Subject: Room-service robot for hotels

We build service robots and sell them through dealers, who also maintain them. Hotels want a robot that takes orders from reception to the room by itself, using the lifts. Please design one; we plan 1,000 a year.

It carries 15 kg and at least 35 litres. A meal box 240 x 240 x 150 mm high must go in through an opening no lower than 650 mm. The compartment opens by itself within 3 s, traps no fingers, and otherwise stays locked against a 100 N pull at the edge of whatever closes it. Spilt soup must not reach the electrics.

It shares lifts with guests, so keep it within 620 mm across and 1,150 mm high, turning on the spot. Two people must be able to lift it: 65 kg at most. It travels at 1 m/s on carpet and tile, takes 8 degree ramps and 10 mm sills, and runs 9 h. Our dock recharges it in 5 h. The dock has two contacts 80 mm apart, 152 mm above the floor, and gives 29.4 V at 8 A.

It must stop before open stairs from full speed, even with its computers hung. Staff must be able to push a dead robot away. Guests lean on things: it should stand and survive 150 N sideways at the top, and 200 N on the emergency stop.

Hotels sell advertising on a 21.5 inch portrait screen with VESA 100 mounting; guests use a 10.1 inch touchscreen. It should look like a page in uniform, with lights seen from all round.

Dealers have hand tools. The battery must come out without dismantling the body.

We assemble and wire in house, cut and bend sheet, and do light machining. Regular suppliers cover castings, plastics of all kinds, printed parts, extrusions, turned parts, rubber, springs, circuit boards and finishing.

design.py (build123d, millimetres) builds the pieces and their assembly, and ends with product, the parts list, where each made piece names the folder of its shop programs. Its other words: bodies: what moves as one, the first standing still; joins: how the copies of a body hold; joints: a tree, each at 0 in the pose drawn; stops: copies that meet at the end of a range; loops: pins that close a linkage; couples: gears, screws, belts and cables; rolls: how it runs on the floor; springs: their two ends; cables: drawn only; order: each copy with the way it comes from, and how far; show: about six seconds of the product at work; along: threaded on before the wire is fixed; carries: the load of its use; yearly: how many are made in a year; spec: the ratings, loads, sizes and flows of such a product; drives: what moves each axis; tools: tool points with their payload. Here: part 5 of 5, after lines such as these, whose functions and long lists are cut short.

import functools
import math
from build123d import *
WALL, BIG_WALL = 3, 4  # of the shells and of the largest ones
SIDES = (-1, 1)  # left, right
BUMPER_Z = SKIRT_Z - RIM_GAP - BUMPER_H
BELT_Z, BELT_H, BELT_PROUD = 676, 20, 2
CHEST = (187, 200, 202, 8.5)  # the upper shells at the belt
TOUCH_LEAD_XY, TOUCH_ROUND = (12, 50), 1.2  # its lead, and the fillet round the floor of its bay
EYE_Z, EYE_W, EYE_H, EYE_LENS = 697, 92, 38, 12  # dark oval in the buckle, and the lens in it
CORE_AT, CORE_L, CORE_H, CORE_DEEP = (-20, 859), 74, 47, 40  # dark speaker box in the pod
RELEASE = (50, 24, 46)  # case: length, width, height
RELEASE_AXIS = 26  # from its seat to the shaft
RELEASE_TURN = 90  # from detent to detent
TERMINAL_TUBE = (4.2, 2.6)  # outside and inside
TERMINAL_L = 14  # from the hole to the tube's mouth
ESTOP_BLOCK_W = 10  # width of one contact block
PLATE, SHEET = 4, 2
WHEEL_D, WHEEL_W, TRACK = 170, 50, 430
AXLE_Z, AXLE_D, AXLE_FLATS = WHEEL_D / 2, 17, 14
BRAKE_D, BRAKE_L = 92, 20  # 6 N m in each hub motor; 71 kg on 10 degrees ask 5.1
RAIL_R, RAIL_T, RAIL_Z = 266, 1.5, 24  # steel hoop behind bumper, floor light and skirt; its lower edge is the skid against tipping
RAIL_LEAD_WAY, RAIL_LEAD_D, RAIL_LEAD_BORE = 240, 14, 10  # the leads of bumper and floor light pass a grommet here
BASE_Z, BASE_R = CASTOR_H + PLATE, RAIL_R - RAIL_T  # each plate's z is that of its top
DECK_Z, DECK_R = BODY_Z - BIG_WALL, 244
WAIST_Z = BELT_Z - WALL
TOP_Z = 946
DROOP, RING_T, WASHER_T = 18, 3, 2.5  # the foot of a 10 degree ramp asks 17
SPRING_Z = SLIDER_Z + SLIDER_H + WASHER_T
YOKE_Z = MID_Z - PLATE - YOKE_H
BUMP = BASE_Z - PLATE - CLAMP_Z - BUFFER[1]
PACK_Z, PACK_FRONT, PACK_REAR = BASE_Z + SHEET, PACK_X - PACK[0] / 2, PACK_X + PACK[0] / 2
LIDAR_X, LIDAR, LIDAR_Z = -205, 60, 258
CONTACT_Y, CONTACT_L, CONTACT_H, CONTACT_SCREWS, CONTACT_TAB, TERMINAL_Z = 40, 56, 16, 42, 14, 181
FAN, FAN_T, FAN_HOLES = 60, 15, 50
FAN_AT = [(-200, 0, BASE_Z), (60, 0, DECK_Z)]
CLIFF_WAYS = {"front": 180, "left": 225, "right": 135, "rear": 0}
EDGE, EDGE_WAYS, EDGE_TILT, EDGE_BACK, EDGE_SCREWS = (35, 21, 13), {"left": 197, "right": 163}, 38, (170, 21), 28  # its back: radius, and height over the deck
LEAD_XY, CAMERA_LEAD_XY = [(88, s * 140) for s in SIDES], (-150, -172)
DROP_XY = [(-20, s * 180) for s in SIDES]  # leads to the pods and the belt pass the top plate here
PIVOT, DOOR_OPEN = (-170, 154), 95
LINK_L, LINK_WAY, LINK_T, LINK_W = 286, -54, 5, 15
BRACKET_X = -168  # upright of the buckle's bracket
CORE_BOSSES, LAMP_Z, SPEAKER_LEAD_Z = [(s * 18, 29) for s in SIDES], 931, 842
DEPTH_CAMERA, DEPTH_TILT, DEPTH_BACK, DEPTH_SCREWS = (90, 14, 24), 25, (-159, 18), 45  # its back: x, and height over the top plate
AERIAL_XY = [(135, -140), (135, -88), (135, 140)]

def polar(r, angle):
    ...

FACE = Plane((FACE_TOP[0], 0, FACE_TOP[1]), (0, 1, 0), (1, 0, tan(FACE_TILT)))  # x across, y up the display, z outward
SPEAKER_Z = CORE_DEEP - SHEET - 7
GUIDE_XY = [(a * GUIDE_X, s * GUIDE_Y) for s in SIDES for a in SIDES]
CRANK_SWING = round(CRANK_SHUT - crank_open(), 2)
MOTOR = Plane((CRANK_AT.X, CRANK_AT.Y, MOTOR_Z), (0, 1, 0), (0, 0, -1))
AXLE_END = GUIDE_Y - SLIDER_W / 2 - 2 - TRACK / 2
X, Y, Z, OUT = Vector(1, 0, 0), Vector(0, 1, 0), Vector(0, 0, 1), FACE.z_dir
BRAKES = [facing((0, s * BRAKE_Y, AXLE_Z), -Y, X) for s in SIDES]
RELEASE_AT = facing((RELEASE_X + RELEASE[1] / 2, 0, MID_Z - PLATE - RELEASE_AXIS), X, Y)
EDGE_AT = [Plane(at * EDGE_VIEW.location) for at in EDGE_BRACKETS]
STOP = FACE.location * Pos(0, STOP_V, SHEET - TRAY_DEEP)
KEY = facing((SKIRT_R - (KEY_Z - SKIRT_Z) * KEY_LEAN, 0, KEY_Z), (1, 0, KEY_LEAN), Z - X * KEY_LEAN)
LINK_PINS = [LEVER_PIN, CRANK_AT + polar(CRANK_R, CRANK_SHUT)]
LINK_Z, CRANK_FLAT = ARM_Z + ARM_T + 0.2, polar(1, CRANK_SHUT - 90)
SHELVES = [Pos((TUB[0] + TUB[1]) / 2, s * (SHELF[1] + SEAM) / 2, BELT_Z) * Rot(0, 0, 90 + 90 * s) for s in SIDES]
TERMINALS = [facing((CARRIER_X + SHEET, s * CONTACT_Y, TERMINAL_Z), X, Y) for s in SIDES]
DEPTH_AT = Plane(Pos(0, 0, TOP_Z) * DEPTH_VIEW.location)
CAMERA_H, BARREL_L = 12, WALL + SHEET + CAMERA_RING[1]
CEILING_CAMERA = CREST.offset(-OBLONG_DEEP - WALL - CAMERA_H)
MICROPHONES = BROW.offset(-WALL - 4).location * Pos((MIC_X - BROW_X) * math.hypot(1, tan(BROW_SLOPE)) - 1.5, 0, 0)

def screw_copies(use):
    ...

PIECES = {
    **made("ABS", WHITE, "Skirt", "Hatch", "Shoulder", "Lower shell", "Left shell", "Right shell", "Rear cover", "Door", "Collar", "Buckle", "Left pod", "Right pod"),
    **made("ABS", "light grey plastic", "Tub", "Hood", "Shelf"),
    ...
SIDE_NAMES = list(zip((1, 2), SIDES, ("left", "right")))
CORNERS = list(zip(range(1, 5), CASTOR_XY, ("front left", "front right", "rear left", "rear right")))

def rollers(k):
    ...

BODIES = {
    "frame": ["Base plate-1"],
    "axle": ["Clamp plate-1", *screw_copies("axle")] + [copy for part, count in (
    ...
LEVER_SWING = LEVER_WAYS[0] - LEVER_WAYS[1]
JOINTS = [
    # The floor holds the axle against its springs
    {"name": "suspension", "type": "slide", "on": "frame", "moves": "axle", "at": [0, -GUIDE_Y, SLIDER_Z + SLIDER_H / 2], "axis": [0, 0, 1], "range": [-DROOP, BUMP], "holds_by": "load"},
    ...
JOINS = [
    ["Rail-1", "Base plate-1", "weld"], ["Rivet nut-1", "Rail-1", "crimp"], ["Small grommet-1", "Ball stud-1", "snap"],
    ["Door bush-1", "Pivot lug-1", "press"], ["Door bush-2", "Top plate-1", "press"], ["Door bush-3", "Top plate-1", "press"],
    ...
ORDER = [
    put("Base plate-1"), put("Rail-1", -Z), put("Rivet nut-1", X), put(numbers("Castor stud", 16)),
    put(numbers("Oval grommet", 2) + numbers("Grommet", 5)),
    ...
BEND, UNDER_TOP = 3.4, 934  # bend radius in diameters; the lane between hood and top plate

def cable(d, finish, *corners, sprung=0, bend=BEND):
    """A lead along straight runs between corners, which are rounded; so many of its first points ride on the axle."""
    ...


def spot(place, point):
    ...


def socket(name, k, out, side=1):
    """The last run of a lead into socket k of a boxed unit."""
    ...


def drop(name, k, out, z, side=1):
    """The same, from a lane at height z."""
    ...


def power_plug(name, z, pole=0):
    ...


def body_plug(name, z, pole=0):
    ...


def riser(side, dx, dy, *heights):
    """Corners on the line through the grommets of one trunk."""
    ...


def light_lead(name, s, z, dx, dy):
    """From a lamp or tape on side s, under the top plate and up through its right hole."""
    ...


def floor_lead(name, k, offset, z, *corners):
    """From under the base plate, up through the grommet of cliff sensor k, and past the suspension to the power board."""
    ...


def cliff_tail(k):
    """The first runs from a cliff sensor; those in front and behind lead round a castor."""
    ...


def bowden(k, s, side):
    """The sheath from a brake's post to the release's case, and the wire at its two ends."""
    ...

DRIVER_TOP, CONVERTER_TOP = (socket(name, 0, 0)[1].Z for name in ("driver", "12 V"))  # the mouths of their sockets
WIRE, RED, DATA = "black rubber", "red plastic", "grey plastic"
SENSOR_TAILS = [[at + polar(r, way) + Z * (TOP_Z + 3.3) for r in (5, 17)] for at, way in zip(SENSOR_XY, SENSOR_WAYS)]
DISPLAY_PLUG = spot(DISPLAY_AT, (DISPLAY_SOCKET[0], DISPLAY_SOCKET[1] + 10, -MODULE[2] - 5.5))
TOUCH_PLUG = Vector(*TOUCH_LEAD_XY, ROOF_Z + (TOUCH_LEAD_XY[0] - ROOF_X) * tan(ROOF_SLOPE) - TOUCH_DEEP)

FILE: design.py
# Supply rails
#   PACK   25.2 V (19.6 to 29.4), 30 A, from the battery through the 25 A main fuse of the power board; 24 A for seconds at most.
#   DRIVE  PACK through two 35 A relays in series to the wheel driver, 2.5 mm2; 2 x 4 A rated, 2 x 10 A peak.
#          The second closes once a third, small relay has charged the driver through 47 ohm and a 0.2 A PTC. All three coils hang on ARMED, so one welded contact leaves it dead.
#   SYSTEM PACK through a 7.5 A fuse and the key switch: both converters and the board's controller; 3.7 A, or 5 A while the door runs.
#   ARMED  SYSTEM through a 1.5 A PTC, the stop button's first contact and the contact of the brakes' release: the relay coils and both brakes; 0.7 A.
#   12 V   from its converter, 10 A: both computers, lidar, display, touchscreen, router and fans 4.2 A, all lights 1.6 A, DOOR. Each branch has its own fuse:
#          trunk 5 A, DOOR 4 A, navigation computer with lidar 3 A, and PTCs for floor light 1.1 A, router and each fan 0.5 A;
#          on the body board, screen computer with its screens 4 A, and PTCs for the belt tapes 1.1 A and the pod lamps 0.5 A.
#   DOOR   12 V through the stop button's second contact, and up the trunk to the door motor's bridge; 2.4 A.
#   5 V    from its converter, 3 A: cliff and edge sensors behind a 0.75 A PTC; the USB ports of cameras and microphones, up the trunk, behind one of 1.5 A; 1.4 A.
#   CHARGE 29.4 V, 8 A from the dock through a 15 A fuse and three diodes side by side; 2k2 drains what they leak back, so that the contacts are dead when undocked.
#   GND    is tied to the frame at one plated screw hole of the power board.
#   A lead with several cores is drawn as one cable, and its plug is left out
# Energy: computers, sensors and screens take 41 W in use, the dimmed lights 7, relays and driver 7, and driving for a third of the time 15: 70 W, 9 h on 645 Wh.
#   Docked, with screens, lights and drives off, 1.1 A are used and 6.9 A charge: 4 h.
# Loads and inputs
#   Hub motors, with Hall sensors and encoders: one lead each to the wheel driver's two channels.
#   Brakes: a lead each to the power board, where a suppressor diode ends their current fast. Without current they close.
#     To push a dead robot, a quarter turn of the release opens both by Bowden cables and stays; its contact then keeps the drive off.
#   Wheel driver: CAN to the navigation computer. Lidar, router and the power board's controller: their own leads to it.
#   Stop button: one NC contact cuts the wheels and closes the brakes, the other cuts the door; the computers stay on.
#   The power board's controller reads both contacts, the pack, the dock and the volts behind each relay. After a stop or a welded contact it waits for a reset.
#   Bumper, the two edge sensors and the four cliff sensors: to that controller, which drops relays and brakes by itself; a broken lead counts as a hit or an edge.
#     The cliff sensors cover the floor inside the edge sensors' reach, up to 0.4 m/s: the robot keeps to that for the first 0.5 m after a turn.
#   Fans and floor light: their sockets on the power board, the light through a transistor.
#   Door motor (1.2 A, 5 A stalled): the body board's 3.6 A bridge, whose limit the controller there sets and whose current it reads.
#     Both ways it allows 0.8 N m and reverses at that: 3 N at the door's edge in mid stroke, 9 N at a finger's gap. The full 5 N m come only while the shut switch answers, within a gap of 4.
#   End switches: inputs there, on its own 5 V regulator. They sense the crank without touching it, 8 degrees before each stop; if neither answers in time, the door reverses.
#   Belt tapes and pod lamps: two transistors on the body board, whose serial link goes to the screen computer.
#   Display, touchscreen, speakers, microphones and the three cameras: the screen computer, with the data trunk to the navigation computer.
CABLES = [
    # base
    cable(7, RED, (PACK_REAR, -40, 150), (175, -40, 150), (224, -85, 150), (224, -85, 250), *power_plug("battery", 250)),
    cable(7, RED, *power_plug("drive", 250)[::-1], *socket("driver", 0, 250 - DRIVER_TOP)),
    *[cable(6, WIRE, (0, s * (TRACK / 2 + AXLE_END), AXLE_Z), (0, s * 112, AXLE_Z), (24, s * 112, 50), (x, y, 50), (x, y, z), *past, *socket("driver", k, z - DRIVER_TOP), sprung=5)
      for s, (x, y), k, z, past in zip(SIDES, LEAD_XY, (2, 1), (261, 242), ([(100, 60, 261)], []))],
    *[cable(3, WIRE, *[spot(at, polar(r, 45)) for r in (BRAKE_D / 2, 60)], (106, s * 169, 127), (106, s * 166, 228), *power_plug(f"{side} brake", 228), sprung=3)
      for (_, s, side), at in zip(SIDE_NAMES, BRAKES)],
    *[lead for k, s, side in SIDE_NAMES for lead in bowden(k, s, side)],
    cable(3, WIRE, *[spot(RELEASE_AT, (18, RELEASE_AXIS - RELEASE[2] - down, -RELEASE[1] / 2)) for down in (0, 16)], (214, 52, 238), *power_plug("release", 238)),
    cable(4, DATA, *socket("computer", 0, 20)[::-1], (52, 85, 236), *socket("driver", 4, 236 - DRIVER_TOP)),
    cable(5, WIRE, *power_plug("computer", 272)[::-1], *drop("computer", 2, 18, 272)),
    cable(5, DATA, (LIDAR_X + LIDAR / 2, -15, 268), (-100, -15, 268), *drop("computer", 1, 20, 268)),
    cable(5, WIRE, *socket("12 V", 0, 238 - CONVERTER_TOP)[::-1], *power_plug("12 V", 238)),
    cable(5, WIRE, *socket("5 V", 0, 252 - CONVERTER_TOP)[::-1], *power_plug("5 V", 252)),
    *[cable(4, RED if s > 0 else WIRE, *[spot(at, (0, y, TERMINAL_TUBE[0] / 2)) for y in (TERMINAL_L, z - TERMINAL_Z)], *[(x, y, z) for x, y in past], *power_plug("charge", z, 2.5 * s))
      for s, at, z, past in zip(SIDES, TERMINALS, (240, 226), ([(190, -66)], [(246, -16), (172, -24)]))],
    cable(4, WIRE, spot(KEY, (0, 0, -34)), spot(KEY, (0, 0, -48)), spot(KEY, (0, 0, -48)) - Y * 28, (222.3, -28, 243), *power_plug("key", 243)),
    *[floor_lead(f"{name} cliff", k, (-3.5 * (name == "left"), 0), z, *cliff_tail(k)) for k, (name, z) in enumerate(zip(CLIFF_WAYS, (262, 257, 253, 236)))],
    *[floor_lead(name, 1, (2, 3 * s), 250 - 3 * s, *[polar(r, RAIL_LEAD_WAY) + Z * (BUMPER_Z - 3 * s) for r in (RAIL_R + 3.2, RAIL_R - 16)]) for s, name in zip(SIDES, ("bumper", "floor light"))],

    cable(3, WIRE, (FAN_AT[0][0] + FAN / 2, -18, BASE_Z + 8), (-150, -18, BASE_Z + 8), (-150, -18, 246), (50, -44, 246), *power_plug("base fan", 246)),
    # up through the decks
    cable(8, RED, power_plug("trunk", 0)[1], *riser(1, 0, 4, WAIST_Z + 30), *riser(1, -9, 0, 900, 992), *body_plug("trunk", 992)),
    cable(5, DATA, *drop("computer", 4, 18, 279)[::-1], *riser(-1, 0, -8, 279, WAIST_Z + 30), *riser(-1, -9, -6, 900, 980), (100, -20, 980), (-43, -16, 982), *socket("player", 0, 18)),
    cable(5, DATA, *drop("computer", 3, 18, 275)[::-1], *riser(-1, 0, 8, 275, 405), (20, -45, 405), *socket("router", 4, 30)),
    cable(3, WIRE, *power_plug("router", 264)[::-1], *riser(-1, 3, 0, 264, 415), (20, -25, 415), *socket("router", 3, 30)),
    cable(3, WIRE, *power_plug("deck fan", 278)[::-1], *riser(1, 0, -11.5, 278, 400), (125, 0, 400), (110, 0, DECK_Z + 8), (FAN_AT[1][0] + FAN / 2, 0, DECK_Z + 8)),
    *[cable(3, WIRE, *[at.from_local_coords((s * (EDGE[0] / 2 + out), 0, EDGE[2] / 2)) for out in (0, 16)], (100, s * 105, 387), *riser(s, dx, dy, 387, z), *power_plug(f"{side} edge", z))
      for s, side, at, (dx, dy, z) in zip(SIDES, EDGE_WAYS, EDGE_AT, ((-3, 0, 272), (-3.5, -5.5, 283)))],
    cable(5, WIRE, *power_plug("stop", 262)[::-1], *riser(1, 3, -6, 270, spot(STOP, (19, 0, -39)).Z), spot(STOP, (40, 0, -39)), spot(STOP, (ESTOP_BLOCK_W, 0, -39))),
    *[cable(1.8, WIRE, (x, y, TOP_Z - 8), (x, y, UNDER_TOP - 3), *riser(-1, -8, 2 * k, UNDER_TOP - 3, 900), *riser(-1, 2, 2 * k - 1, WAIST_Z + 30, 425), (20, 30 - 18 * k, 425), *socket("router", k, 30))
      for k, (x, y) in enumerate(AERIAL_XY)],
    # under the cap
    cable(5, WIRE, DISPLAY_PLUG, DISPLAY_PLUG + FACE.y_dir * 30, (170, -62, 988), (100, -28, 988), (-15, -28, 988), *socket("player", 1, 24)),
    cable(4, DATA, TOUCH_PLUG, (*TOUCH_LEAD_XY, 985), (-42, -20, 985), *drop("player", 2, 16, 985)),
    cable(3, DATA, CEILING_CAMERA.from_local_coords((-15, 0, CAMERA_H / 2)), (70, 0, 1005), (-30, -30, 992), *drop("player", 3, 20, 992)),
    cable(4, WIRE, *body_plug("link", 978)[::-1], (-52, 20, 985), *drop("player", 4, 14, 985)),
    cable(3, DATA, *[DEPTH_AT.from_local_coords((-DEPTH_CAMERA[0] / 2 - out, 0, 8)) for out in (0, 10.3)], *socket("player", 0, 10, -1)),
    cable(3, DATA, spot(MICROPHONES, (0, -62.5, 2)), spot(MICROPHONES, (0, -74, 2)), *drop("player", 1, 12, 977, -1)),
    cable(3, DATA, (BRACKET_X - SHEET / 2, 0, EYE_Z), (-156, 0, EYE_Z), (-156, -150, EYE_Z), (*CAMERA_LEAD_XY, EYE_Z), (*CAMERA_LEAD_XY, 959), *socket("player", 2, 16, -1)),
    *[cable(3, WIRE, (CORE_AT[0], s * (CHEST[2] + SPEAKER_Z - 10), SPEAKER_LEAD_Z), (CORE_AT[0], s * 172, SPEAKER_LEAD_Z), *over, (*DROP_XY[0], 975), *drop("player", k, 22, 980))
      for s, k, over in ((-1, 6, []), (1, 5, [(CORE_AT[0] - 12, 172, UNDER_TOP), (DROP_XY[0][0] - 4, DROP_XY[0][1], UNDER_TOP)]))],
    light_lead("left lamp", -1, LAMP_Z, 2, -3), light_lead("right lamp", 1, LAMP_Z, 0, 4),
    light_lead("left belt", -1, BELT_Z + 11, -3, -2), light_lead("right belt", 1, BELT_Z + 11, 4, 1),
    *[cable(2, RED if s > 0 else WIRE, MOTOR.from_local_coords((-99, s * 10.4, -16.5)), MOTOR.from_local_coords((-110 + 2 * s, s * 10.4, -16.5)), (75 - 2 * s, -183 + 2 * s, 996), *body_plug("door", 996, -1.25 * s)) for s in SIDES],
    cable(2.5, WIRE, *SENSOR_TAILS[0], (53, 50, TOP_Z + 3.3), (53, 50, 972), *body_plug("shut", 972)),
    cable(2.5, WIRE, *SENSOR_TAILS[1], SENSOR_TAILS[1][1] + Z * 23, *body_plug("open", 972)),
]

WHEEL_SPEED = round(math.degrees(1000 / (WHEEL_D / 2)))  # 1 m/s

product = {
    "name": "Hotel delivery robot",
    "yearly": 1000,
    "pieces": PIECES,
    "bodies": BODIES,
    "joins": JOINS,
    "joints": JOINTS,
    "loops": [{"between": ["link", "door"], "at": list(LINK_PINS[0] + Z * (LINK_Z + LINK_T / 2)), "axis": [0, 0, 1]}],
    "stops": [{"joint": "suspension", "at": -DROOP, "between": ["Slider-1", "Stop ring-1"]}, {"joint": "suspension", "at": BUMP, "between": ["Buffer-1", "Base plate-1"]},
              *[{"joint": "brake release", "at": at, "between": ["Release handle-1", "Release case-1"]} for at in (0, RELEASE_TURN)],
              {"joint": "door crank", "at": 0, "between": ["Crank-1", screw_copies("door stops")[0]]}, {"joint": "door", "at": DOOR_OPEN, "between": ["Lever-1", screw_copies("door stops")[1]]}],
    "couples": [{"follows": f"{side} brake lever", "drive": "brake release", "ratio": LEVER_SWING / RELEASE_TURN, "cable": True} for _, _, side in SIDE_NAMES],
    "springs": [{"copy": f"Spring-{n}", "from": ["axle", [x, y, SPRING_Z]], "to": ["frame", [x, y, YOKE_Z]]} for n, (x, y) in enumerate(GUIDE_XY, 1)],
    "drives": [
        *[{"joint": f"{side} wheel", "by": [f"Hub stator-{k}", f"Hub rotor-{k}"], "rated": 5, "peak": 12, "speed": WHEEL_SPEED, "brake": True} for k, _, side in SIDE_NAMES],
        {"joint": "door crank", "by": ["Door gearbox-1", "Door motor shaft-1"], "rated": 3.5, "peak": 5, "speed": 60, "brake": False},
    ],
    "tools": [{"on": "Shelf-1", "at": list(SHELVES[0].position + Z * WALL), "payload_kg": 15}],
    "rolls": {"along": [-1, 0, 0], "wheels": [*[[f"{side} wheel", f"Tyre-{k}"] for k, _, side in SIDE_NAMES],
                                              *[[f"{corner} roller {n}", copy] for k, _, corner in CORNERS for n, copy in enumerate(rollers(k), 1)]]},
    "carries": [{"on": ["Shelf-1"], "newtons": 150}],
    "cables": CABLES,
    "order": ORDER,
    "show": [{"light": True, "seconds": 0.4}, {"move": {"roll": 700}, "seconds": 2}, {"move": {"door crank": CRANK_SWING}, "seconds": 2},
             {"move": {"door crank": 0}, "seconds": 2}, {"move": {"roll": 0}, "seconds": 1.6}],
    "spec": {"grams": 50000, "size": [554, 554, 1044], "volts": 25.2, "watts": 70, "run_hours": 9,
             "loads": [{"joint": "door", "newtons": 100}, {"on": "Cap-1", "newtons": 150, "way": [0, 1, 0]}, {"on": "Stop button head-1", "newtons": 200, "way": [-1, 0, 0]}]},
}
